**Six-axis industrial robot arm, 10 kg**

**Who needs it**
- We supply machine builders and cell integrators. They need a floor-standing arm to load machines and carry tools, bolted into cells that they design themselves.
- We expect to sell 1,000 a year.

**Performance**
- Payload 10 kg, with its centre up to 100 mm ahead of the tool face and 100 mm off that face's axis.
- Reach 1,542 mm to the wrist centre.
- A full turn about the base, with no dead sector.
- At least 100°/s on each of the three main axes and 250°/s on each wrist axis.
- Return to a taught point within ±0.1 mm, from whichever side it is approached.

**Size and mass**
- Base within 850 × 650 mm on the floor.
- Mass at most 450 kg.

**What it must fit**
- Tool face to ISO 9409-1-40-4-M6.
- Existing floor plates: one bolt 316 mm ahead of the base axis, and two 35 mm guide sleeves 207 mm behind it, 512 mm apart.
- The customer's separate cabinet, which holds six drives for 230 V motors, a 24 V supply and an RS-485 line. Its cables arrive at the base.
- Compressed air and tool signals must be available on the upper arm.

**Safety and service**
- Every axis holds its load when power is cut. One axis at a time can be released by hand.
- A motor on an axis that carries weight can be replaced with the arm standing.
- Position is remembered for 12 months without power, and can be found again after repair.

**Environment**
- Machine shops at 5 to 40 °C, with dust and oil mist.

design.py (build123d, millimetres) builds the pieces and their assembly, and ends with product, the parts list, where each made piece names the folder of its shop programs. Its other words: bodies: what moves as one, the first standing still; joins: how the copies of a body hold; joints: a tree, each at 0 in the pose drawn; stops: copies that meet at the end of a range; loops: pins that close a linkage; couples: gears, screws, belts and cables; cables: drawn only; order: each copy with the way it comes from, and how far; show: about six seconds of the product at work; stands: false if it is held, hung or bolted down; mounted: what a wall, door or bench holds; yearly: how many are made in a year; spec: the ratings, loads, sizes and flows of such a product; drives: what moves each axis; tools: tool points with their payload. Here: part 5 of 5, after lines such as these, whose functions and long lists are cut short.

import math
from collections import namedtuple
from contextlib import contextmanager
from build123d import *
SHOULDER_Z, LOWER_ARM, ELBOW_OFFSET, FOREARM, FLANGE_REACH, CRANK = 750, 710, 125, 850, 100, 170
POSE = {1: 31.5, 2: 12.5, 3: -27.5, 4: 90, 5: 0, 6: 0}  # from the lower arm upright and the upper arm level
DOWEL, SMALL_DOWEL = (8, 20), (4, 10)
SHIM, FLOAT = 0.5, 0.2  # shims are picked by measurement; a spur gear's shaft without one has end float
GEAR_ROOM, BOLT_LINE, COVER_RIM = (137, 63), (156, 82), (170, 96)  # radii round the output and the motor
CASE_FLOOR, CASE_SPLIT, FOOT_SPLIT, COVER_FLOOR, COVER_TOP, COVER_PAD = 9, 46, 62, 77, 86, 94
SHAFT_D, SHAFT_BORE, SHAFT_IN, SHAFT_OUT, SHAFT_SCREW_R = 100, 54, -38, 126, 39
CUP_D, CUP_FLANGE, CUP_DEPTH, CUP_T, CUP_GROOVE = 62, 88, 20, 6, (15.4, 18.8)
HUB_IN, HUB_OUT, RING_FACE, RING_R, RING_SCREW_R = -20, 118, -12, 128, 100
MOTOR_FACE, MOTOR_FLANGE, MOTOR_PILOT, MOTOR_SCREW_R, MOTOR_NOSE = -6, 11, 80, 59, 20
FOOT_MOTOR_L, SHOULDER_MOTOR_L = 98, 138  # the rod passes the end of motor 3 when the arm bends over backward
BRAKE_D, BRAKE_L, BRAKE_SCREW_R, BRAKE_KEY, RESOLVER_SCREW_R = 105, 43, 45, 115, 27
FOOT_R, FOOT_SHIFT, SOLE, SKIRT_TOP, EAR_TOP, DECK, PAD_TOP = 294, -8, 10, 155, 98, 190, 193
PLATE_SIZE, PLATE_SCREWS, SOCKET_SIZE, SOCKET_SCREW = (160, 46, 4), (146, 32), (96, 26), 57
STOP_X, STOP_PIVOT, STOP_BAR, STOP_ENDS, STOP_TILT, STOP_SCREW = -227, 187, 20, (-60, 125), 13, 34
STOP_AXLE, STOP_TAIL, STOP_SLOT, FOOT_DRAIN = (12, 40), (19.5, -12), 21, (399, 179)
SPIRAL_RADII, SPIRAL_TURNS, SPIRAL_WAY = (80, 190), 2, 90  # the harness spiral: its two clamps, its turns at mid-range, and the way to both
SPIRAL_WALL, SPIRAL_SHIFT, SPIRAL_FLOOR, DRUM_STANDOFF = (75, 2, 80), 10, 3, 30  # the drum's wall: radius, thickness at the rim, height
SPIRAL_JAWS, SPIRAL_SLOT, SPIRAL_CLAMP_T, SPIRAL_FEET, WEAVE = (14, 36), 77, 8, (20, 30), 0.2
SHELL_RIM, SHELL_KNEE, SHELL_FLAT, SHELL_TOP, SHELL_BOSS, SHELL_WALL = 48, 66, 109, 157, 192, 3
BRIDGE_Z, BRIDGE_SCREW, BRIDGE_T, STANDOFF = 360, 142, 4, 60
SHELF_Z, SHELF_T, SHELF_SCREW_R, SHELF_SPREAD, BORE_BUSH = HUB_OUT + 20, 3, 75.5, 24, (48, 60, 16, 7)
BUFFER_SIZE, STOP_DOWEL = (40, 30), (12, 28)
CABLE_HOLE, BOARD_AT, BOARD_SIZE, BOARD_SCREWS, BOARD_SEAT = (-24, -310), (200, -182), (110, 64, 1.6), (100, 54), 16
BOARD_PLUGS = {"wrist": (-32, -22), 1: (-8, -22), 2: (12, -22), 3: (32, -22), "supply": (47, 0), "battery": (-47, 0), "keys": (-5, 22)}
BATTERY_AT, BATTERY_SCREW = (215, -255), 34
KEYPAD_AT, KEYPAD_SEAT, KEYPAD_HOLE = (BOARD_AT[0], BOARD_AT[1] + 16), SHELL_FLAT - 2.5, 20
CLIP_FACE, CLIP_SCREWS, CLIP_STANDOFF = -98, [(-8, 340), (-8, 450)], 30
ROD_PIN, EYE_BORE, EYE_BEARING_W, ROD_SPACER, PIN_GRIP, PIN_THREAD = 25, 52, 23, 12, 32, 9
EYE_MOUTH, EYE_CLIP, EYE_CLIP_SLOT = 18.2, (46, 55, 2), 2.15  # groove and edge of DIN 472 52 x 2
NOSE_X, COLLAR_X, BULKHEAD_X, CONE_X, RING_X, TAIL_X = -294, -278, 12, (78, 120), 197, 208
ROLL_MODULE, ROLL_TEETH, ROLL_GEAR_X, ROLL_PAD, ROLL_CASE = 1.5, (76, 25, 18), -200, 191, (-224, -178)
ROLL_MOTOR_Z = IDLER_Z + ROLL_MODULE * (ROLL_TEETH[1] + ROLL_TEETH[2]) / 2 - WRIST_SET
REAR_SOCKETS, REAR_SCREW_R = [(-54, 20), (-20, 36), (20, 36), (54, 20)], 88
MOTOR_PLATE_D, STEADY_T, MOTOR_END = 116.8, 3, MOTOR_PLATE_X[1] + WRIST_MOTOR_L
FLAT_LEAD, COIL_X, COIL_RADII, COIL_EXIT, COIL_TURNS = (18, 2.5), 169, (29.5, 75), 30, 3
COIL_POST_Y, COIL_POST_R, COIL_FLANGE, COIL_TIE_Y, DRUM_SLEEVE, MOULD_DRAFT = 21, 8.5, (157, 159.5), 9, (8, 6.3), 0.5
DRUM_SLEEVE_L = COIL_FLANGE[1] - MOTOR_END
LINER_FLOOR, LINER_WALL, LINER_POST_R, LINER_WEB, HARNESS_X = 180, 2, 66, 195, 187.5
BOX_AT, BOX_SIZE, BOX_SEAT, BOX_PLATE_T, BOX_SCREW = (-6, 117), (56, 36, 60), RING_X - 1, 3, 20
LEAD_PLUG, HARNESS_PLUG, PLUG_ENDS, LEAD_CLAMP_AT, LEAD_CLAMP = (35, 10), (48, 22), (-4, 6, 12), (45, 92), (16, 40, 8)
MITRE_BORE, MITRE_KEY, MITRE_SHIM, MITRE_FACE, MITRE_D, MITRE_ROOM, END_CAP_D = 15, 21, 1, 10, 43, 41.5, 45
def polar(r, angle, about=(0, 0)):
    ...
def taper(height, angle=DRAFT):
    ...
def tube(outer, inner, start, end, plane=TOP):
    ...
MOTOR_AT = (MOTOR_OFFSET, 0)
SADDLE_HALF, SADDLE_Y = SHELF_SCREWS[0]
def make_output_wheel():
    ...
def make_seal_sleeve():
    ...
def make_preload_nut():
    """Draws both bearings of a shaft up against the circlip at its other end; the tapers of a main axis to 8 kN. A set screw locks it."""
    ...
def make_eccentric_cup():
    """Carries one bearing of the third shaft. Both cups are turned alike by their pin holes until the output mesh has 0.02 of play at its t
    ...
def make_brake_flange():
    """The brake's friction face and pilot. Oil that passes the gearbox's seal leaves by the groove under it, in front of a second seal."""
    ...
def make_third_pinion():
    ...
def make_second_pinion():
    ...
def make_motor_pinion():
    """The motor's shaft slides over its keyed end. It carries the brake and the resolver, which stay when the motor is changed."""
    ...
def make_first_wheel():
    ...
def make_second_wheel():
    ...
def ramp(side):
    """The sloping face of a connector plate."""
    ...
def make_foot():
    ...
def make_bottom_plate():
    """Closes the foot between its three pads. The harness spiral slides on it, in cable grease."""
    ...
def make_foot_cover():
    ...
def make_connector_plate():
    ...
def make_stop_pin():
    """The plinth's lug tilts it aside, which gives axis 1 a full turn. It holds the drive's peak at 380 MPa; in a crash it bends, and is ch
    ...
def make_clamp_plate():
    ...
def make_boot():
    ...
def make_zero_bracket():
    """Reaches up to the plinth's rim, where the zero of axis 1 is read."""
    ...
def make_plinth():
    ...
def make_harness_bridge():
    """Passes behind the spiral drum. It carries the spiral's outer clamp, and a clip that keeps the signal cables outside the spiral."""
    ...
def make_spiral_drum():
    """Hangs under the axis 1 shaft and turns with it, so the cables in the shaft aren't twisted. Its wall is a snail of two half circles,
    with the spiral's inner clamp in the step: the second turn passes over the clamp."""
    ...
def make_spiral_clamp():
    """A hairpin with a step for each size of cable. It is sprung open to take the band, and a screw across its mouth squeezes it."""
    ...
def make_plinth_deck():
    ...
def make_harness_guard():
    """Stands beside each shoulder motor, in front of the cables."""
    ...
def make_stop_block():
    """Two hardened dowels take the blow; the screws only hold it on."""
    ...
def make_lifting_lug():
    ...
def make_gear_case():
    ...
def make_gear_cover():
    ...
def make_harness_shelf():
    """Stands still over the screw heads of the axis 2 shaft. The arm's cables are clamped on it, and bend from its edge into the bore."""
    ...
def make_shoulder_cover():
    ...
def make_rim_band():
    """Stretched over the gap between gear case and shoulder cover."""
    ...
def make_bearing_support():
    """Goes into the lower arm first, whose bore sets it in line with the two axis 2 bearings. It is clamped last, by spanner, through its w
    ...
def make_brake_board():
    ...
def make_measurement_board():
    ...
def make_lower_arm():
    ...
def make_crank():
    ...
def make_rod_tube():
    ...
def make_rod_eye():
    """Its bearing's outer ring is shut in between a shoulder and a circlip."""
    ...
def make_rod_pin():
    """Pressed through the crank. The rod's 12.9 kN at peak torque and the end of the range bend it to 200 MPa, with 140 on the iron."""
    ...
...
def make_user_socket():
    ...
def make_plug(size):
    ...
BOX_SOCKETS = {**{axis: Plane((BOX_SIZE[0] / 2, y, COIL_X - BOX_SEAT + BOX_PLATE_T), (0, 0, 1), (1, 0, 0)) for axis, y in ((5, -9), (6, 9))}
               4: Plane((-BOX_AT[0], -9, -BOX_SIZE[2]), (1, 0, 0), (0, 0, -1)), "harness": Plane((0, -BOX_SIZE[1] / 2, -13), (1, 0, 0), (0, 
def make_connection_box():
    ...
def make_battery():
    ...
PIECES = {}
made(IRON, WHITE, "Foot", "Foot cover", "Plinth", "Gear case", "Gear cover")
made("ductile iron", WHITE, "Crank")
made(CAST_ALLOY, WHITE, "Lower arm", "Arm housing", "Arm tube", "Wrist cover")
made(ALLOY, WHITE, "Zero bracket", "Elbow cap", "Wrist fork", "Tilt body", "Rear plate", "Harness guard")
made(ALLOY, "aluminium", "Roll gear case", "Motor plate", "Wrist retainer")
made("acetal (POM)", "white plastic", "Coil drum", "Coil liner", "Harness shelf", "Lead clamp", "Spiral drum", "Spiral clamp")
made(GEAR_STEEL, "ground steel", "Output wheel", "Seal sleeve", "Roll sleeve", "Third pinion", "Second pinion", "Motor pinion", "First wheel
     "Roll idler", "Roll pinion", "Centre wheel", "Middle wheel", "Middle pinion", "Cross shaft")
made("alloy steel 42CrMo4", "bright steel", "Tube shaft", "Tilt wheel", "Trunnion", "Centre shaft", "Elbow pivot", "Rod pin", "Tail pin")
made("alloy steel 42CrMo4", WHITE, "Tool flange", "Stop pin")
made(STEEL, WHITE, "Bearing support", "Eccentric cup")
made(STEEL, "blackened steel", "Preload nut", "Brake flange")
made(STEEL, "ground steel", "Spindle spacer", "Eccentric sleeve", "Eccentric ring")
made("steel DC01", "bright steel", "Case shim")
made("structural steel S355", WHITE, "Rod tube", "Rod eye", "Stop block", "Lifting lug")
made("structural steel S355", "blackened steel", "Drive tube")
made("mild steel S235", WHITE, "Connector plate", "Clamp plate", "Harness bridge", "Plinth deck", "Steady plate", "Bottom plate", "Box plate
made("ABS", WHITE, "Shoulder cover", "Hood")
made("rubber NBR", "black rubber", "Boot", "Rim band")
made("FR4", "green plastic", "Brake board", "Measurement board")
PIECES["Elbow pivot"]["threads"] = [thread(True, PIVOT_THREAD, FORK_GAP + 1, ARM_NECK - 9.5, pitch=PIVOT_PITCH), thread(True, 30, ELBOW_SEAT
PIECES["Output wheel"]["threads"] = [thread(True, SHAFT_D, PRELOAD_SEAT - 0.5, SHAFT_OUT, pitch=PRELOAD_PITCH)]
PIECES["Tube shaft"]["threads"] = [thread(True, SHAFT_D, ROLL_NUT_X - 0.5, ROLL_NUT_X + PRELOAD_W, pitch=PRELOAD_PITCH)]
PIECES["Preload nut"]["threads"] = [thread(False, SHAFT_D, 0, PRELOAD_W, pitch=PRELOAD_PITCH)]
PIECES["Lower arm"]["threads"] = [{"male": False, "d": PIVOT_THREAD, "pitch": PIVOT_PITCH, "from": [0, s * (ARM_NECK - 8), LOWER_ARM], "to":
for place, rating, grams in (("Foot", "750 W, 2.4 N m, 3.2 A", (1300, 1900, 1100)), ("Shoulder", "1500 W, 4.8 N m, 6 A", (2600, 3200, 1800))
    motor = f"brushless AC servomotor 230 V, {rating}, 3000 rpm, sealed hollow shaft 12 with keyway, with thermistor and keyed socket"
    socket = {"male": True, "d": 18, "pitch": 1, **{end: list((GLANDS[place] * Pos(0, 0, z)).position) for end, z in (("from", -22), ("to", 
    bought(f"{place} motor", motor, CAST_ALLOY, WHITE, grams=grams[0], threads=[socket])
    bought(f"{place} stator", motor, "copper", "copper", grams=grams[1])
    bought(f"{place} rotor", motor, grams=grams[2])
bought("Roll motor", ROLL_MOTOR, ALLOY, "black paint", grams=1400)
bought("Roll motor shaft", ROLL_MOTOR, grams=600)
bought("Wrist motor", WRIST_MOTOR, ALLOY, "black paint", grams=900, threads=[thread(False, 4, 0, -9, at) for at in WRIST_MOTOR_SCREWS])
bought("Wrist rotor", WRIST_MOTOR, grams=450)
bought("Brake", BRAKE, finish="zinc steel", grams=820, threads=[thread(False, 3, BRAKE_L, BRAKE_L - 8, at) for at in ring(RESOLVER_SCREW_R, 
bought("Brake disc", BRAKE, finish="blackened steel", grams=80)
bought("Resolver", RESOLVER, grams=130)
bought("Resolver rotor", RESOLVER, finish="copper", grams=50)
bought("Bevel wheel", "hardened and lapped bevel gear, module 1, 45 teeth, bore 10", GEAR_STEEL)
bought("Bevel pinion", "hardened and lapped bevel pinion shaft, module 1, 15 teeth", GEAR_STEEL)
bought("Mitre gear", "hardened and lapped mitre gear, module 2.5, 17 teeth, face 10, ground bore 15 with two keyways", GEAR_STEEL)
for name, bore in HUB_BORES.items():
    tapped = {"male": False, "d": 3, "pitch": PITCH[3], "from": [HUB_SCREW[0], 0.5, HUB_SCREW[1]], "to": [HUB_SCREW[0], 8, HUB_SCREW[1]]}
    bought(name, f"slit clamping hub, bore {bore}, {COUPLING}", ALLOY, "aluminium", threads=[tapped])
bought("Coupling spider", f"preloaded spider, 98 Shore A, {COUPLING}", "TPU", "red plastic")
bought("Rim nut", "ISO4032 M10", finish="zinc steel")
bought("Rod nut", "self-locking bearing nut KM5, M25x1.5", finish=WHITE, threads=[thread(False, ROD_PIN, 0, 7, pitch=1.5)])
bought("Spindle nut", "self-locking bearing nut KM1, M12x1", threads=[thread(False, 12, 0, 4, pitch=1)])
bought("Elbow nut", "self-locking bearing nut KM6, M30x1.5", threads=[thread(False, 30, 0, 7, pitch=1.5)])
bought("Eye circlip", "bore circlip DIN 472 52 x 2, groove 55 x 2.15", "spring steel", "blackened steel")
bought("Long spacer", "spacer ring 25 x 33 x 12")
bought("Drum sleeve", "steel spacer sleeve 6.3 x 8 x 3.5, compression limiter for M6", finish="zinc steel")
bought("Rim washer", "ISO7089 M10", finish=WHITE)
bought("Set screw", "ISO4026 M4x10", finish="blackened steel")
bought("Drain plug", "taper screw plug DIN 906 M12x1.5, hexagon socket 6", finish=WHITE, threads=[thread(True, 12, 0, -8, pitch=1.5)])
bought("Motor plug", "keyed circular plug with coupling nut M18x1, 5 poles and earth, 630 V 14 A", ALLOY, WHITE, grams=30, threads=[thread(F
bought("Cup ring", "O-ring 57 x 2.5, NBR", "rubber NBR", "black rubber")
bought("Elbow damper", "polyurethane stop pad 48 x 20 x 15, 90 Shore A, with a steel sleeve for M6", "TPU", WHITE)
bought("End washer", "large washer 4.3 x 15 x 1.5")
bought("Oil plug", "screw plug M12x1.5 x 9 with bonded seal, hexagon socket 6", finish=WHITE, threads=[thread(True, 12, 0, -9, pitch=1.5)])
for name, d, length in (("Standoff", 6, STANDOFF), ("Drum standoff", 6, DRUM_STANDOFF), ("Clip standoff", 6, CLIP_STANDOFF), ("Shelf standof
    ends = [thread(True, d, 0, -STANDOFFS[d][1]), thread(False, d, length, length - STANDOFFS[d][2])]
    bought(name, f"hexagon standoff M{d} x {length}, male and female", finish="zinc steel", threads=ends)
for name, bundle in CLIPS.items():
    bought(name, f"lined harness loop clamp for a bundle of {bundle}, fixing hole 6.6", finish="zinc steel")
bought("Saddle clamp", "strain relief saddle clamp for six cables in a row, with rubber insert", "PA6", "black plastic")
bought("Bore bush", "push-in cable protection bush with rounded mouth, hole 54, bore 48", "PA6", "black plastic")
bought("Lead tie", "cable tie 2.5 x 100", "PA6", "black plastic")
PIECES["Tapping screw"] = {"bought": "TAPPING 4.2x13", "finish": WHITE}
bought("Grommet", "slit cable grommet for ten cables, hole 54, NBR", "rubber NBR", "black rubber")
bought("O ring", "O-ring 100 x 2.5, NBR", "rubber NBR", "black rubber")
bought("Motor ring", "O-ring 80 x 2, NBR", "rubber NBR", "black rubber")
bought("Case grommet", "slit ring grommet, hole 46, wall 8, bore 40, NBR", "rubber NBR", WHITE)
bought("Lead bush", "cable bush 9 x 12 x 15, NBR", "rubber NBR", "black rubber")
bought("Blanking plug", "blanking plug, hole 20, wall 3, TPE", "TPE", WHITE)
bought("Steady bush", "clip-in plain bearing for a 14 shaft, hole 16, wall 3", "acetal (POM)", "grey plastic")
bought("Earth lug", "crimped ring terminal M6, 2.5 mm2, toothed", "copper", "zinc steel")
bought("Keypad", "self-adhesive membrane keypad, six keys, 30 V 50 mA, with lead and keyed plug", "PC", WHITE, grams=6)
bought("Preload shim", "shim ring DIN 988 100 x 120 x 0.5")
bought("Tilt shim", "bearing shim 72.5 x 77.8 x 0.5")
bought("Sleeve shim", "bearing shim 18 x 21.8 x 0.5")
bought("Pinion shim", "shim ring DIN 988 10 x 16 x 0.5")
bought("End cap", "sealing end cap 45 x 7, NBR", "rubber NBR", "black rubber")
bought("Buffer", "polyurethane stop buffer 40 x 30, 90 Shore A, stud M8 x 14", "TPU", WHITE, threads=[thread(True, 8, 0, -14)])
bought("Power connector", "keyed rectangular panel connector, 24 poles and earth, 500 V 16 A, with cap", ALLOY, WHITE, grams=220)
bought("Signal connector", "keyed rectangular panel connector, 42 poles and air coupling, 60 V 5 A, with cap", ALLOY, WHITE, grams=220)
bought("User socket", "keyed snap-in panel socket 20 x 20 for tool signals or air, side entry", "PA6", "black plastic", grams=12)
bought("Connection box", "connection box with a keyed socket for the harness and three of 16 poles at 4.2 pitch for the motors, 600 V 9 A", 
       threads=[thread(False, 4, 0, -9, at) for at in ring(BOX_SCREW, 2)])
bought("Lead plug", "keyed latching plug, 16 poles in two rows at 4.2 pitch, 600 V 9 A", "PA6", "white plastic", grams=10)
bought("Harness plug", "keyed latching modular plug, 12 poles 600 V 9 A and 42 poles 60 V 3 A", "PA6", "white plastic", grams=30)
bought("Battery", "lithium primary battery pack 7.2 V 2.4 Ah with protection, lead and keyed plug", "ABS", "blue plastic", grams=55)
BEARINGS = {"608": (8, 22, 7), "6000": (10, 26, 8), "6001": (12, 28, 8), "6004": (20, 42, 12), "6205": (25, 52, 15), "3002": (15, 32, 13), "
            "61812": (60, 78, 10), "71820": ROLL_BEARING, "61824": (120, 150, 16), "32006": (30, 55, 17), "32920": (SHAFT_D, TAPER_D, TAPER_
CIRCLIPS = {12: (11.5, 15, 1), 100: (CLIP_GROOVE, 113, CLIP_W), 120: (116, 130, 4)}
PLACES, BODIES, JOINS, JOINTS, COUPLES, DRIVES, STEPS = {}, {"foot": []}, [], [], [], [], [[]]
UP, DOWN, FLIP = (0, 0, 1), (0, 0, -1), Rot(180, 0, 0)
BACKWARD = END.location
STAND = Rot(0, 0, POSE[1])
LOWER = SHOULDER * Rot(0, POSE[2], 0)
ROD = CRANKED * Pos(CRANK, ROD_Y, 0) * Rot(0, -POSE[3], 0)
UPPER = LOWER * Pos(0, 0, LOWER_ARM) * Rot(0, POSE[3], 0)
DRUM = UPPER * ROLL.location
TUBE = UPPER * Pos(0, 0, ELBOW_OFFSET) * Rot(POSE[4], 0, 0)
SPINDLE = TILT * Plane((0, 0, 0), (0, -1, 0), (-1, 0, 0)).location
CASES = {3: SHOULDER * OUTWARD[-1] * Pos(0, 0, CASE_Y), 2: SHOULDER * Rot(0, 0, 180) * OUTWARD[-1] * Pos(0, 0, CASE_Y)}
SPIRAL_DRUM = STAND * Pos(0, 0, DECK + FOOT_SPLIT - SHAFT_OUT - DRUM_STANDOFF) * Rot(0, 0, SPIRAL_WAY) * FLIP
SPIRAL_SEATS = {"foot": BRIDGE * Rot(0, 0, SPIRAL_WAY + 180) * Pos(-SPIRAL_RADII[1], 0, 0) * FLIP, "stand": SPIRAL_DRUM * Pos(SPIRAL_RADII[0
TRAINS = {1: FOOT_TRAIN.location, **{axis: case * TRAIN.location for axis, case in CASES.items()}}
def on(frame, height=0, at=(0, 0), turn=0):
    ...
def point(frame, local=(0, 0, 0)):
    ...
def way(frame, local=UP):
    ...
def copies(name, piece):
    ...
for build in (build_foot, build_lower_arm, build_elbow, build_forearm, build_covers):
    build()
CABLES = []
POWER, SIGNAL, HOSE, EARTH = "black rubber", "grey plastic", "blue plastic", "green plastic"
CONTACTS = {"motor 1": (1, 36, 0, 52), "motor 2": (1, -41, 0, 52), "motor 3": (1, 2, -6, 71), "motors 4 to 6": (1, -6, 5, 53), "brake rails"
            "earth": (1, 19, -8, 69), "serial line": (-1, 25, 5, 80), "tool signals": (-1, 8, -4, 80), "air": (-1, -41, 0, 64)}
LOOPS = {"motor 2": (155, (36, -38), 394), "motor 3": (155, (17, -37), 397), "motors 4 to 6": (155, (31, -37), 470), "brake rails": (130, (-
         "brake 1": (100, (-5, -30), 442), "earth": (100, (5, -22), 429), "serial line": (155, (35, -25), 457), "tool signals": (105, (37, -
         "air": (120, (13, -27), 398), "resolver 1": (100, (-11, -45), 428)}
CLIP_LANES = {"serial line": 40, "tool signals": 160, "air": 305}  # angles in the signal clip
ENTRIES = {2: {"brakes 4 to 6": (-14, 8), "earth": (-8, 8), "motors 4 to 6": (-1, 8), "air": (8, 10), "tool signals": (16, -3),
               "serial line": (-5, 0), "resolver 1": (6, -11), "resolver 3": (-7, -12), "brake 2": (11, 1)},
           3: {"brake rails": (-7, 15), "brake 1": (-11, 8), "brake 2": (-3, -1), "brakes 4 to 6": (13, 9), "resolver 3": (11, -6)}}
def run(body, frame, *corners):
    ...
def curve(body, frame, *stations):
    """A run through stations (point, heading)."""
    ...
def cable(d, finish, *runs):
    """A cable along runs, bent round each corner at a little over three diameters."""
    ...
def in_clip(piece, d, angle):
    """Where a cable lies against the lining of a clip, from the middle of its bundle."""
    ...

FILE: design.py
def from_lug(number, *corners):
    body = next(body for body, names in BODIES.items() if f"Earth lug-{number}" in names)
    return run(body, PLACES["Earth lug"][number - 1] * Pos(-18, 0, 2.8), (0, 0, 0), *corners)


def to_socket(name, *corners):
    """To a plug of the connection box, by corners from the middle of its back."""
    return run("upper arm", on(PLACES["Connection box"][0] * BOX_SOCKETS[name].location, PLUG_ENDS[2]), *corners, (0, 0, 0))


def from_connector(lane):
    side, *at, depth = CONTACTS[lane]
    return run("foot", ramp(side).location, (*at, PLATE_SIZE[2] - 24), (*at, -depth))


def from_plug(axis, plug, rise, shift=(0, 0)):
    """Up from a plug of the board in that axis' gear case."""
    return run("stand", on(on(TRAINS[axis], 0, BOARD_AT), 0, BOARD_PLUGS[plug]), (0, 0, BOARD_SEAT + BOARD_SIZE[2]), (*shift, rise))


def spiral(lane):
    """A cable's way in the band, from the clamp on the harness bridge to the one in the drum. Between them the band stands on the bottom plate."""
    (inner, outer), sweep, steps = SPIRAL_RADII, 360 * SPIRAL_TURNS + POSE[1], 25

    def place(body, share):
        wave, lying = math.cos(math.pi * share), SOLE + WEAVE + SPIRAL_SLOT
        level = lying + (SPIRAL_SEATS[body].position.Z - lying) * wave ** 8
        return Vector(*polar((outer + inner + (outer - inner) * wave) / 2, SPIRAL_WAY + sweep * share), level - spiral_depth(lane))

    stations = [("foot" if k < steps / 2 else "stand", k / steps) for k in range(steps + 1)]
    return [(body, place(body, share), (place(body, share + 0.001) - place(body, share - 0.001)).normalized()) for body, share in stations]


def up_axis_1(lane):
    """The spiral takes the turn of axis 1 by bending, like a clock spring: 1.8 m long, from 1.5 to 2.5 turns.
    From the drum the cable rises through the hollow shaft to the grommet, and all of that turns with the stand."""
    (behind, (x, y), high), (d, at), depth = LOOPS[lane], LANES[lane], spiral_depth(lane)
    lead_in = []
    if lane in CLIP_LANES:
        lead_in = run("foot", PLACES["Signal clip"][0] * Pos(0, *clip_loop("Signal clip")), *[(along, *in_clip("Signal clip", d, CLIP_LANES[lane])) for along in (-50, 70)])
    in_drum = run("stand", SPIRAL_DRUM, (SPIRAL_RADII[0], y, SPIRAL_FLOOR + depth), (x, y, SPIRAL_FLOOR + depth))
    rising = run("stand", STAND, (*at, SPIRAL_SEATS["stand"].position.Z - depth), (*at, SPIRAL_DRUM.position.Z + DRUM_STANDOFF), (*at, BRIDGE_Z - 10), (*at, high))
    return lead_in + run("foot", SPIRAL_SEATS["foot"], (0, -behind, depth)) + spiral(lane) + in_drum + rising


def into_case(axis, lane, rise=80):
    return run("stand", on(CASES[axis], 0, CABLE_HOLE), (*ENTRIES[axis][lane], -30), (*ENTRIES[axis][lane], rise))


def from_foot(lane, axis, rise=80):
    return from_connector(lane) + up_axis_1(lane) + into_case(axis, lane, rise)


def to_unit(axis, angle, *corners):
    """Toward the brake or resolver of a main axis, by corners (distance from its shaft, height)."""
    return run("foot" if axis == 1 else "stand", TRAINS[axis], *[(*polar(r, angle, MOTOR_AT), height) for r, height in corners])


def round_elbow(u, v):
    """From the lower arm's upper clip to the clip under the upper arm, in a bow 293 long, which bends at a radius of 75 or more all through the elbow's range."""
    low, high = (LOWER.inverse() * place * Pos(0, *clip_loop("Cable clip")) for place in PLACES["Cable clip"][1:])
    middle = Bezier(*[low.position + (0, 0, z) for z in (12, 110)], ELBOW_BOW, *[Vector(point(high, (x, 0, 0))) for x in (-90, -10)])
    stations = [(middle @ t + Vector(0, 1, 0).cross(middle % t) * u + (0, v, 0), middle % t) for t in (k / 12 for k in range(13))]
    return curve("lower arm", LOWER, *stations[:9]) + curve("upper arm", LOWER, *stations[9:])


def along_arm(lane):
    """A cable's way from the saddle clamp through the hollow shaft to the lower clip, and from the upper clip over the elbow to behind the coil liner."""
    d, beside, angle, across = ARM_LANES[lane]
    (u, v), (aside, rise), level = in_clip("Cable clip", d, angle), clip_loop("Cable clip"), SHELF_Z + SHELF_T + d / 2
    (screw_y, first), (_, second) = CLIP_SCREWS
    x, y = CLIP_FACE + rise + u, screw_y + aside + v
    below = run("stand", CASES[2], (beside, SADDLE_Y - 40, level), (beside, 0, level)) + run("lower arm", LOWER, (-beside, y, 0), (x, y, first - 30))
    above = curve("lower arm", LOWER, ((x + CLIP_STANDOFF, y, second - 8), UP)) + round_elbow(u, v)
    above += run("upper arm", PLACES["Cable clip"][2], (34 - max(u, 0), aside - v, rise + u)) + run("upper arm", UPPER, (118, across, 20), (HARNESS_X, across, 20))
    return below + curve("lower arm", LOWER, ((x, y, first + 8), UP)), above


def to_box(lane):
    return *along_arm(lane), run("upper arm", DRUM, (ARM_LANES[lane][3], HARNESS_END, HARNESS_X))


def coil(axis):
    """The flat leads of motors 5 and 6 leave the drum half a turn apart and lie one on the other, 1.2 m long, in a loose spiral."""
    thick, layer, post = FLAT_LEAD[1], axis - 5, COIL_POSTS[0]
    motor, (hub, wall) = on(TUBE * BACKWARD, turn=-180 * layer), COIL_RADII
    inner, outer, first = hub + thick / 2, wall - 1.5 * thick - 0.2, POSE[4] + 90
    sweep, steps = 360 * COIL_TURNS + (COIL_EXIT - first) % 360, 43
    station = lambda r, angle, about=(0, 0): ((*polar(r, angle, about), COIL_X), (*polar(1, angle + 90), 0))
    start = [station(LEAD_OUTLET[0], angle, post) for angle in (0, 45)] + [station(inner, angle) for angle in range(90, 270, 45)] * layer
    turns = [station(inner + layer * thick + (outer - inner) * (k / steps) ** 0.75, first + sweep * k / steps) for k in range(steps + 1)]
    (x, y, _), rise = turns[-1][0], LEAD_CLAMP_AT[0] + (layer - 0.5) * thick
    cable(thick, POWER, run("tube", motor, (*LEAD_OUTLET, MOTOR_END + 2), (*LEAD_OUTLET, COIL_X)), curve("tube", motor, *start),
          curve("tube", DRUM, *turns[:steps // 2]), curve("upper arm", DRUM, *turns[steps // 2:]),
          run("upper arm", DRUM, (rise, y + taper(x - rise, 90 - COIL_EXIT), COIL_X), (rise, BOX_AT[1] + BOX_SOCKETS[axis].origin.Y, COIL_X)), to_socket(axis))


def build_earth():
    """One chain of 2.5 mm2 from the power connector over the studs in foot, lower arm and upper arm to the connection box."""
    (below, above), (x, y) = along_arm("earth"), RING_EARTH
    cable(3.5, EARTH, from_connector("earth"), from_lug(1, (-16, 0, 0), (-16, 0, 82))[::-1])
    cable(3.5, EARTH, from_lug(2, (-14, 0, 0), (-14, 0, 40)), up_axis_1("earth"), into_case(2, "earth"), below, from_lug(3, (-6, 0, 0))[::-1])
    cable(3.5, EARTH, from_lug(4, (-8, 0, 0)), above, run("upper arm", DRUM, (x, y - 125, HARNESS_X), (x - 16, y - 55, HARNESS_X)), from_lug(5, (-5, 0, 1))[::-1])
    cable(3.5, EARTH, from_lug(6, (-18, 0, 0)), run("upper arm", DRUM, (BOX_AT[0] - BOX_SIZE[0] / 2, y + 38, HARNESS_X - 3)))


def build_harness():
    brake, resolver = [(92, 104), (BRAKE_D / 2, 128)], [(80, 95), (66, 138), (47, 163), (23, 163)]
    cable(9, POWER, from_connector("motor 1"), to_unit(1, -78, (BOLT_LINE[1], 214), (BOLT_LINE[1], MOTOR_FACE - 22)))
    for axis in CASES:
        cable(10, POWER, from_connector(f"motor {axis}"), up_axis_1(f"motor {axis}"), run("stand", on(TRAINS[axis], MOTOR_FACE, MOTOR_AT) * GLANDS["Shoulder"], (0, 0, 44), (0, 0, 4)))
    cable(10, POWER, from_foot("motors 4 to 6", 2), *to_box("motors 4 to 6"))
    cable(6, POWER, from_foot("brake rails", 3, 70), from_plug(3, "supply", 70)[::-1])
    cable(6, SIGNAL, from_foot("serial line", 2, 60), from_plug(2, "supply", 60, (0, -6))[::-1])
    cable(7, SIGNAL, from_foot("tool signals", 2), *to_box("tool signals"))
    (x, y), socket_x = REAR_SOCKETS[0], TAIL_X - 6
    cable(6, HOSE, from_foot("air", 2), *along_arm("air"),
          run("upper arm", DRUM, (ARM_LANES["air"][3], y - 80, HARNESS_X), (x + 16, y - 52, socket_x), (x + 3, y - 20, socket_x), (x + 3, y - 10, socket_x)))
    cable(4, POWER, to_unit(1, 230, (BRAKE_D / 2, 130), (76, 130)), up_axis_1("brake 1"), into_case(3, "brake 1", 84), from_plug(3, 1, 84)[::-1])
    cable(5, SIGNAL, to_unit(1, 235, (23, 160), (60, 160)), up_axis_1("resolver 1"), into_case(2, "resolver 1", 70), from_plug(2, 1, 84)[::-1])
    cable(4, POWER, from_plug(3, 2, 76), into_case(3, "brake 2", 76)[::-1], into_case(2, "brake 2", 88), to_unit(2, -90, *brake))
    cable(4, POWER, from_plug(3, 3, 96), to_unit(3, -108, *brake))
    cable(5, SIGNAL, from_plug(2, 2, 100), to_unit(2, -84, (150, 100), *resolver))
    cable(5, SIGNAL, from_plug(2, 3, 74), into_case(2, "resolver 3", 74)[::-1], into_case(3, "resolver 3", 84), to_unit(3, -90, *resolver))
    cable(5, POWER, from_plug(3, "wrist", 56), into_case(3, "brakes 4 to 6", 56)[::-1], into_case(2, "brakes 4 to 6"), *to_box("brakes 4 to 6"))
    cable(8, SIGNAL, from_plug(2, "wrist", 62), run("stand", CASES[2], (-34, -170, 118)), *to_box("resolvers 4 to 6"))
    cable(3, POWER, from_plug(2, "battery", 44), run("stand", on(TRAINS[2], 0, BATTERY_AT), (-60, 40, 48), (-18, 8, 52), (-18, 8, BOARD_SEAT + 18)))
    cable(8, POWER, run("upper arm", UPPER, (ROLL_CASE[1] + 192, 0, ROLL_MOTOR_Z)), to_socket(4))
    coil(5)
    coil(6)
    cable(3, SIGNAL, from_plug(3, "keys", 44), run("stand", on(TRAINS[3], 0, KEYPAD_AT), (-80, 6, 44), (-80, 0, 88), (0, 0, 88), (0, 0, KEYPAD_SEAT)))
    build_earth()
    for (x, y), across, bend in zip(REAR_SOCKETS[1:], (10, 13.5, 17), ((-2, 60), (20, 58), (42, 66))):
        cable(3, SIGNAL, run("upper arm", DRUM, (x, y + 10, socket_x), (x, y + 16, socket_x), (*bend, socket_x), (across, HARNESS_END - 14, HARNESS_X), (across, HARNESS_END, HARNESS_X)))


HARNESS_END = BOX_AT[1] - BOX_SIZE[1] / 2 - PLUG_ENDS[2]
ELBOW_BOW = (85, 0, 610)  # draws the bundle toward the lower arm's rear wall
build_harness()


def move(seconds, turn, lean, elbow, roll, tilt, spin):
    """The crank turns by the lean and the elbow together."""
    return {"move": {"axis 1": turn, "axis 2": lean, "axis 3": lean + elbow, "axis 4": roll, "axis 5": tilt, "axis 6": spin}, "seconds": seconds}


if __name__ == "__main__":
    assembly = Compound(children=[
        *copies("Foot", make_foot()),  # Foot
        *copies("Third pinion", make_third_pinion()),  # Third pinion
        *copies("Second wheel", make_second_wheel()),  # Second wheel
        *copies("Second pinion", make_second_pinion()),  # Second pinion
        *copies("First wheel", make_first_wheel()),  # First wheel
        *copies("Output wheel", make_output_wheel()),  # Output wheel
        *copies("Foot cover", make_foot_cover()),  # Foot cover
        *copies("Seal sleeve", make_seal_sleeve()),  # Seal sleeve
        *copies("Motor pinion", make_motor_pinion()),  # Motor pinion
        *copies("Zero bracket", make_zero_bracket()),  # Zero bracket
        *copies("Plinth", make_plinth()),  # Plinth
        *copies("Harness bridge", make_harness_bridge()),  # Harness bridge
        *copies("Plinth deck", make_plinth_deck()),  # Plinth deck
        *copies("Stop pin", make_stop_pin()),  # Stop pin
        *copies("Clamp plate", make_clamp_plate()),  # Clamp plate
        *copies("Boot", make_boot()),  # Boot
        *copies("Connector plate", make_connector_plate()),  # Connector plate
        *copies("Gear case", make_gear_case()),  # Gear case
        *copies("Gear cover", make_gear_cover()),  # Gear cover
        *copies("Measurement board", make_measurement_board()),  # Measurement board
        *copies("Stop block", make_stop_block()),  # Stop block
        *copies("Lower arm", make_lower_arm()),  # Lower arm
        *copies("Crank", make_crank()),  # Crank
        *copies("Brake board", make_brake_board()),  # Brake board
        *copies("Bearing support", make_bearing_support()),  # Bearing support
        *copies("Arm housing", make_arm_housing()),  # Arm housing
        *copies("Tube shaft", make_tube_shaft()),  # Tube shaft
        *copies("Roll gear case", make_roll_gear_case()),  # Roll gear case
        *copies("Roll idler", make_roll_idler()),  # Roll idler
        *copies("Roll pinion", make_roll_pinion()),  # Roll pinion
        *copies("Arm tube", make_arm_tube()),  # Arm tube
        *copies("Steady plate", make_steady_plate()),  # Steady plate
        *copies("Elbow pivot", make_elbow_pivot()),  # Elbow pivot
        *copies("Elbow cap", make_elbow_cap()),  # Elbow cap
        *copies("Rod tube", make_rod_tube()),  # Rod tube
        *copies("Rod eye", make_rod_eye()),  # Rod eye
        *copies("Rod pin", make_rod_pin()),  # Rod pin
        *copies("Wrist fork", make_wrist_fork()),  # Wrist fork
        *copies("Tilt body", make_tilt_body()),  # Tilt body
        *copies("Tool flange", make_tool_flange()),  # Tool flange
        *copies("Tilt wheel", make_tilt_wheel()),  # Tilt wheel
        *copies("Centre shaft", make_centre_shaft()),  # Centre shaft
        *copies("Trunnion", make_trunnion()),  # Trunnion
        *copies("Centre wheel", make_centre_wheel()),  # Centre wheel
        *copies("Cross shaft", make_cross_shaft()),  # Cross shaft
        *copies("Middle pinion", make_middle_pinion()),  # Middle pinion
        *copies("Middle wheel", make_middle_wheel()),  # Middle wheel
        *copies("Wrist cover", make_wrist_cover()),  # Wrist cover
        *copies("Wrist retainer", make_wrist_retainer()),  # Wrist retainer
        *copies("Motor plate", make_motor_plate()),  # Motor plate
        *copies("Drive tube", make_drive_tube()),  # Drive tube
        *copies("Harness guard", make_harness_guard()),  # Harness guard
        *copies("Hood", make_hood()),  # Hood
        *copies("Rear plate", make_rear_plate()),  # Rear plate
        *copies("Shoulder cover", make_shoulder_cover()),  # Shoulder cover
        *copies("Rim band", make_rim_band()),  # Rim band
        *copies("Eccentric cup", make_eccentric_cup()),  # Eccentric cup
        *copies("Preload nut", make_preload_nut()),  # Preload nut
        *copies("Brake flange", make_brake_flange()),  # Brake flange
        *copies("Lifting lug", make_lifting_lug()),  # Lifting lug
        *copies("Tail pin", make_tail_pin()),  # Tail pin
        *copies("Spindle spacer", make_spindle_spacer()),  # Spindle spacer
        *copies("Coil drum", make_coil_drum()),  # Coil drum
        *copies("Coil liner", make_coil_liner()),  # Coil liner
        *copies("Box plate", make_box_plate()),  # Box plate
        *copies("Lead clamp", make_lead_clamp()),  # Lead clamp
        *copies("Harness shelf", make_harness_shelf()),  # Harness shelf
        *copies("Bottom plate", make_bottom_plate()),  # Bottom plate
        *copies("Eccentric sleeve", make_eccentric_sleeve()),  # Eccentric sleeve
        *copies("Roll sleeve", make_roll_sleeve()),  # Roll sleeve
        *copies("Eccentric ring", make_eccentric_ring()),  # Eccentric ring
        *copies("Case shim", make_case_shim()),  # Case shim
        *copies("Spiral drum", make_spiral_drum()),  # Spiral drum
        *copies("Spiral clamp", make_spiral_clamp()),  # Spiral clamp
        *copies("O ring", make_o_ring(SHAFT_D - 0.5, 2.5)),  # O ring
        *copies("Preload shim", tube(119.8, 100.2, 0, SHIM)),  # Preload shim
        *copies("Brake", make_brake()),  # Brake
        *copies("Brake disc", make_brake_disc()),  # Brake disc
        *copies("Resolver", make_resolver()),  # Resolver
        *copies("Resolver rotor", tube(26, 10.98, 2, 20)),  # Resolver rotor
        *copies("Oil plug", make_oil_plug()),  # Oil plug
        *copies("Lead bush", tube(12.3, 9, 0, 15)),  # Lead bush
        *copies("Standoff", make_standoff(6, STANDOFF)),  # Standoff
        *copies("Drum standoff", make_standoff(6, DRUM_STANDOFF)),  # Drum standoff
        *copies("Clip standoff", make_standoff(6, CLIP_STANDOFF)),  # Clip standoff
        *copies("Shelf standoff", make_standoff(4, SHELF_Z - HUB_OUT)),  # Shelf standoff
        *copies("Grommet", make_grommet()),  # Grommet
        *copies("Earth lug", make_earth_lug()),  # Earth lug
        *copies("Power connector", make_connector()),  # Power connector
        *copies("Signal connector", make_connector()),  # Signal connector
        *copies("Rim nut", make_nut()),  # Rim nut
        *copies("Case grommet", make_snap_bush(40, 46, CASE_FLOOR - 1)),  # Case grommet
        *copies("Battery", make_battery()),  # Battery
        *copies("Buffer", make_buffer()),  # Buffer
        *copies("Cable clip", make_cable_clip("Cable clip")),  # Cable clip
        *copies("Signal clip", make_cable_clip("Signal clip")),  # Signal clip
        *copies("Tapping screw", make_tapping_screw()),  # Tapping screw
        *copies("Lead tie", make_lead_tie()),  # Lead tie
        *copies("Bore bush", make_bore_bush()),  # Bore bush
        *copies("Saddle clamp", make_saddle_clamp()),  # Saddle clamp
        *copies("Needle bearing", tube(14.03, 10.04, -7.5, 7.5)),  # Needle bearing
        *copies("Idler pin", make_dowel(10, 40)),  # Idler pin
        *copies("End washer", tube(15, 4.3, 0, 1.5)),  # End washer
        *copies("Roll motor", make_roll_motor()),  # Roll motor
        *copies("Roll motor shaft", make_roll_motor_shaft()),  # Roll motor shaft
        *copies("Steady bush", make_snap_bush(14.25, 16, STEADY_T)),  # Steady bush
        *copies("Elbow nut", make_lock_nut(30, 45, 38, 7)),  # Elbow nut
        *copies("Long spacer", tube(33, ROD_PIN + 0.1, 0, ROD_SPACER)),  # Long spacer
        *copies("Drum sleeve", tube(*DRUM_SLEEVE, 0, DRUM_SLEEVE_L)),  # Drum sleeve
        *copies("Eye circlip", make_circlip(*EYE_CLIP)),  # Eye circlip
        *copies("Rod nut", make_lock_nut(ROD_PIN, 38, 32, 7)),  # Rod nut
        *copies("Shim", tube(28, 20.1, 0, MITRE_SHIM)),  # Shim
        *copies("Mitre gear", make_mitre_gear()),  # Mitre gear
        *copies("End cap", make_end_cap()),  # End cap
        *copies("Tilt shim", tube(77.8, 72.5, 0, SHIM)),  # Tilt shim
        *copies("Sleeve shim", tube(21.8, 18, 0, SHIM)),  # Sleeve shim
        *copies("Pinion shim", tube(16, 10.1, 0, SHIM)),  # Pinion shim
        *copies("Bevel pinion", make_bevel_pinion()),  # Bevel pinion
        *copies("Bevel wheel", make_bevel_wheel()),  # Bevel wheel
        *copies("Pinion hub", make_coupling_hub("Pinion hub")),  # Pinion hub

        *copies("Coupling spider", make_coupling_spider()),  # Coupling spider
        *copies("Tube hub", make_coupling_hub("Tube hub")),  # Tube hub
        *copies("Wrist motor", make_wrist_motor()),  # Wrist motor
        *copies("Wrist rotor", make_wrist_rotor()),  # Wrist rotor
        *copies("Foot motor", make_foot_motor()),  # Foot motor
        *copies("Foot stator", make_stator(FOOT_MOTOR_L)),  # Foot stator
        *copies("Foot rotor", make_rotor(FOOT_MOTOR_L)),  # Foot rotor
        *copies("Motor ring", make_o_ring(MOTOR_PILOT, 2)),  # Motor ring
        *copies("Shoulder motor", make_shoulder_motor()),  # Shoulder motor
        *copies("Shoulder stator", make_stator(SHOULDER_MOTOR_L)),  # Shoulder stator
        *copies("Shoulder rotor", make_rotor(SHOULDER_MOTOR_L)),  # Shoulder rotor
        *copies("User socket", make_user_socket()),  # User socket
        *copies("Connection box", make_connection_box()),  # Connection box
        *copies("Lead plug", make_plug(LEAD_PLUG)),  # Lead plug
        *copies("Harness plug", make_plug(HARNESS_PLUG)),  # Harness plug
        *copies("Cup ring", make_o_ring(CUP_D - 4.5, 2.5)),  # Cup ring
        *copies("Rim washer", tube(20, 10.5, 0, 2)),  # Rim washer
        *copies("Set screw", make_headless_screw(4, 10, 2)),  # Set screw
        *copies("Drain plug", make_headless_screw(12, 8, 6)),  # Drain plug
        *copies("Motor plug", make_motor_plug()),  # Motor plug
        *copies("Elbow damper", make_elbow_damper()),  # Elbow damper
        *copies("Spindle nut", make_lock_nut(12, 22, 17, 4)),  # Spindle nut
        *copies("Centre shim", tube(21, 15.1, 0, MITRE_SHIM)),  # Centre shim
        *copies("Keypad", make_keypad()),  # Keypad
        *copies("Blanking plug", make_snap_bush(0, KEYPAD_HOLE, SHELL_WALL)),  # Blanking plug
        *copies("Bearing 2205 inner", make_ball_inner(*BEARINGS["2205"])),  # Bearing 2205 inner
        *copies("Bearing 2205 outer", make_ball_outer(*BEARINGS["2205"])),  # Bearing 2205 outer
        *copies("Bearing 3002 inner", make_ball_inner(*BEARINGS["3002"])),  # Bearing 3002 inner
        *copies("Bearing 3002 outer", make_ball_outer(*BEARINGS["3002"])),  # Bearing 3002 outer
        *copies("Bearing 6000 inner", make_ball_inner(*BEARINGS["6000"])),  # Bearing 6000 inner
        *copies("Bearing 6000 outer", make_ball_outer(*BEARINGS["6000"])),  # Bearing 6000 outer
        *copies("Bearing 3200 inner", make_ball_inner(*BEARINGS["3200"])),  # Bearing 3200 inner
        *copies("Bearing 3200 outer", make_ball_outer(*BEARINGS["3200"])),  # Bearing 3200 outer
        *copies("Bearing 32006 inner", make_taper_inner(*BEARINGS["32006"])),  # Bearing 32006 inner
        *copies("Bearing 32006 outer", make_taper_outer(*BEARINGS["32006"])),  # Bearing 32006 outer
        *copies("Bearing 32920 inner", make_taper_inner(*BEARINGS["32920"])),  # Bearing 32920 inner
        *copies("Bearing 32920 outer", make_taper_outer(*BEARINGS["32920"])),  # Bearing 32920 outer
        *copies("Bearing 6001 inner", make_ball_inner(*BEARINGS["6001"])),  # Bearing 6001 inner
        *copies("Bearing 6001 outer", make_ball_outer(*BEARINGS["6001"])),  # Bearing 6001 outer
        *copies("Bearing 6004 inner", make_ball_inner(*BEARINGS["6004"])),  # Bearing 6004 inner
        *copies("Bearing 6004 outer", make_ball_outer(*BEARINGS["6004"])),  # Bearing 6004 outer
        *copies("Bearing 608 inner", make_ball_inner(*BEARINGS["608"])),  # Bearing 608 inner
        *copies("Bearing 608 outer", make_ball_outer(*BEARINGS["608"])),  # Bearing 608 outer
        *copies("Bearing 61812 inner", make_ball_inner(*BEARINGS["61812"])),  # Bearing 61812 inner
        *copies("Bearing 61812 outer", make_ball_outer(*BEARINGS["61812"])),  # Bearing 61812 outer
        *copies("Bearing 61824 inner", make_ball_inner(*BEARINGS["61824"])),  # Bearing 61824 inner
        *copies("Bearing 61824 outer", make_ball_outer(*BEARINGS["61824"])),  # Bearing 61824 outer
        *copies("Bearing 6205 inner", make_ball_inner(*BEARINGS["6205"])),  # Bearing 6205 inner
        *copies("Bearing 6205 outer", make_ball_outer(*BEARINGS["6205"])),  # Bearing 6205 outer
        *copies("Bearing 71820 inner", make_ball_inner(*BEARINGS["71820"])),  # Bearing 71820 inner
        *copies("Bearing 71820 outer", make_ball_outer(*BEARINGS["71820"])),  # Bearing 71820 outer
        *copies("Bearing 71904 inner", make_ball_inner(*BEARINGS["71904"])),  # Bearing 71904 inner
        *copies("Bearing 71904 outer", make_ball_outer(*BEARINGS["71904"])),  # Bearing 71904 outer
        *copies("Bolt M10x45", make_bolt(10, 45)),  # Bolt M10x45
        *copies("Bolt M10x65", make_bolt(10, 65)),  # Bolt M10x65
        *copies("Bolt M8x20", make_bolt(8, 20)),  # Bolt M8x20
        *copies("Button screw M4x10", make_button_screw(4, 10)),  # Button screw M4x10
        *copies("Button screw M4x8", make_button_screw(4, 8)),  # Button screw M4x8
        *copies("Button screw M5x12", make_button_screw(5, 12)),  # Button screw M5x12
        *copies("Button screw M5x16", make_button_screw(5, 16)),  # Button screw M5x16
        *copies("Button screw M6x10", make_button_screw(6, 10)),  # Button screw M6x10
        *copies("Button screw M6x12", make_button_screw(6, 12)),  # Button screw M6x12
        *copies("Button screw M6x16", make_button_screw(6, 16)),  # Button screw M6x16
        *copies("Cap screw M10x180", make_cap_screw(10, 180)),  # Cap screw M10x180
        *copies("Cap screw M12x45", make_cap_screw(12, 45)),  # Cap screw M12x45
        *copies("Cap screw M3x8", make_cap_screw(3, 8)),  # Cap screw M3x8
        *copies("Cap screw M3x16", make_cap_screw(3, 16)),  # Cap screw M3x16
        *copies("Cap screw M4x12", make_cap_screw(4, 12)),  # Cap screw M4x12
        *copies("Cap screw M4x16", make_cap_screw(4, 16)),  # Cap screw M4x16
        *copies("Cap screw M4x20", make_cap_screw(4, 20)),  # Cap screw M4x20
        *copies("Cap screw M4x25", make_cap_screw(4, 25)),  # Cap screw M4x25
        *copies("Cap screw M4x30", make_cap_screw(4, 30)),  # Cap screw M4x30
        *copies("Cap screw M5x20", make_cap_screw(5, 20)),  # Cap screw M5x20
        *copies("Cap screw M5x65", make_cap_screw(5, 65)),  # Cap screw M5x65
        *copies("Cap screw M5x80", make_cap_screw(5, 80)),  # Cap screw M5x80
        *copies("Cap screw M6x20", make_cap_screw(6, 20)),  # Cap screw M6x20
        *copies("Cap screw M8x25", make_cap_screw(8, 25)),  # Cap screw M8x25
        *copies("Cap screw M8x40", make_cap_screw(8, 40)),  # Cap screw M8x40
        *copies("Cap screw M8x45", make_cap_screw(8, 45)),  # Cap screw M8x45
        *copies("Circlip 100", make_circlip(*CIRCLIPS[100])),  # Circlip 100
        *copies("Circlip 12", make_circlip(*CIRCLIPS[12])),  # Circlip 12
        *copies("Circlip 120", make_circlip(*CIRCLIPS[120])),  # Circlip 120
        *copies("Key 4x12", make_key(4, 12)),  # Key 4x12
        *copies("Key 4x16", make_key(4, 16)),  # Key 4x16
        *copies("Key 4x8", make_key(4, 8)),  # Key 4x8
        *copies("Key 5x12", make_key(5, 12)),  # Key 5x12
        *copies("Key 5x16", make_key(5, 16)),  # Key 5x16
        *copies("Key 8x16", make_key(8, 16)),  # Key 8x16
        *copies("Pin 3x14", make_pin(3, 14)),  # Pin 3x14
        *copies("Pin 3x20", make_pin(3, 20)),  # Pin 3x20
        *copies("Pin 4x10", make_pin(*SMALL_DOWEL)),  # Pin 4x10
        *copies("Pin 8x20", make_pin(*DOWEL)),  # Pin 8x20
        *copies("Diamond pin 4x10", make_diamond_pin(*SMALL_DOWEL)),  # Diamond pin 4x10
        *copies("Diamond pin 8x20", make_diamond_pin(*DOWEL)),  # Diamond pin 8x20
        *copies("Diamond pin 12x28", make_diamond_pin(*STOP_DOWEL)),  # Diamond pin 12x28
        *copies("Pin 12x28", make_dowel(*STOP_DOWEL)),  # Pin 12x28
        *copies("Pin 12x40", make_dowel(*STOP_AXLE)),  # Pin 12x40
        *copies("Seal 100x125", make_seal(100, 125, 12)),  # Seal 100x125
        *copies("Seal 10x22", make_seal(10, 22, 7)),  # Seal 10x22
        *copies("Seal 110x125", make_seal(110, 125, 12)),  # Seal 110x125
        *copies("Seal 120x140", make_seal(120, 140, 12)),  # Seal 120x140
        *copies("Seal 12x22", make_seal(12, 22, 7)),  # Seal 12x22
        *copies("Seal 25x37", make_seal(25, 37, 7)),  # Seal 25x37
        *copies("Seal 60x72", make_seal(60, 72, 5)),  # Seal 60x72
    ])

product = {
    "name": "Six-axis industrial robot, 10 kg",
    "yearly": 1000,
    "pieces": PIECES,
    "bodies": BODIES,
    # The flat joints of the oil and grease rooms have flange sealant, and all screws and the elbow pivots thread locker; neither is listed
    "joins": JOINS,
    "joints": JOINTS,
    "loops": [{"between": ["rod", "upper arm"], "at": point(on(ROD, LOWER_ARM)), "axis": way(ROD, (0, 1, 0))},
              {"between": ["centre shaft", "centre wheel"], "at": point(PLACES["Key 5x16"][-1], (3, 0, 0)), "axis": way(PLACES["Key 5x16"][-1])}],
    "couples": COUPLES,
    # The rod takes the upper arm's moment to axis 3, so at full reach weight and payload ask about 420 N m of axis 2 and 230 of axis 3. Their brakes hold 1,240.
    "drives": DRIVES,
    "stops": [{"joint": "stop tilt", "at": side * STOP_TILT, "between": ["Stop pin-1", "Foot-1"]} for side in (1, -1)],
    "tools": [{"on": "Tool flange-1", "at": point(on(SPINDLE, FLANGE_REACH)), "payload_kg": 10}],
    # Rails, all from the cabinet, which also holds their fuses, the six drives, the contactors and the two stop chains that cut them:
    #   motor phases, 230 V from a 370 V link, at the power connector, on cores of 1 mm2 (motors 2, 3) and 0.75. Each drive is limited to the current
    #   of its axis' peak torque: 8 A (motor 1), 10 A (2, 3), 4 A (4), 2.8 A (5) and 1.4 A (6)
    #   brake rail, 24 V 4 A, on only while the contactors are in; release rail, 24 V 4 A, for the keypad: power connector to the brake board
    #   enable line, with those rails: a key frees its brake only while the enabling switch on the pendant is held
    #   logic, 24 V 0.2 A, with the RS-485 line: signal connector to the measurement board, which makes 5 V; the 7.2 V battery keeps the turn counts
    #   for 16 months without power (0.2 mA), and its voltage is reported
    # Motors 1 to 3 with their thermistors: a cable each from the power connector. Brakes 1 to 3: brake board. Resolvers 1 to 3: measurement board.
    # Motors, brakes and resolvers 4 to 6: three bundles to the connection box, and each motor's own lead, which plugs in there:
    #   phases and earth on ETFE cores of 0.75 mm2 (600 V, 1.7 across), two brake cores and three screened pairs (2 across). They lie side by side
    #   in the flat leads of motors 5 and 6, 18 x 2.5. The cables through axes 1 to 3 are robot cables, for a twist of 360 degrees a metre and for flexing at 7.5 diameters.
    # Tool signals and air: signal connector to the sockets in the rear plate.
    # Earth: 2.5 mm2 from the power connector over a stud each in foot, lower arm and upper arm to the connection box, and a core in each motor's cable,
    #   which earths the link that the motor is bolted to: 0.06 ohm from the wrist.
    "cables": CABLES,
    "order": STEPS[0],
    "show": [move(1.4, -20, -55, 35, -90, -55, 0), move(0.9, -20, -15, 30, -90, -90, 60), move(1.4, -110, -15, 50, -150, 45, 200),
             move(1.2, -125, -60, 40, -90, -55, -20), move(1.6, 0, 0, 0, 0, 0, 0)],
    "stands": False,
    "mounted": ["Foot-1"],
    "spec": {"grams": 370000},
}
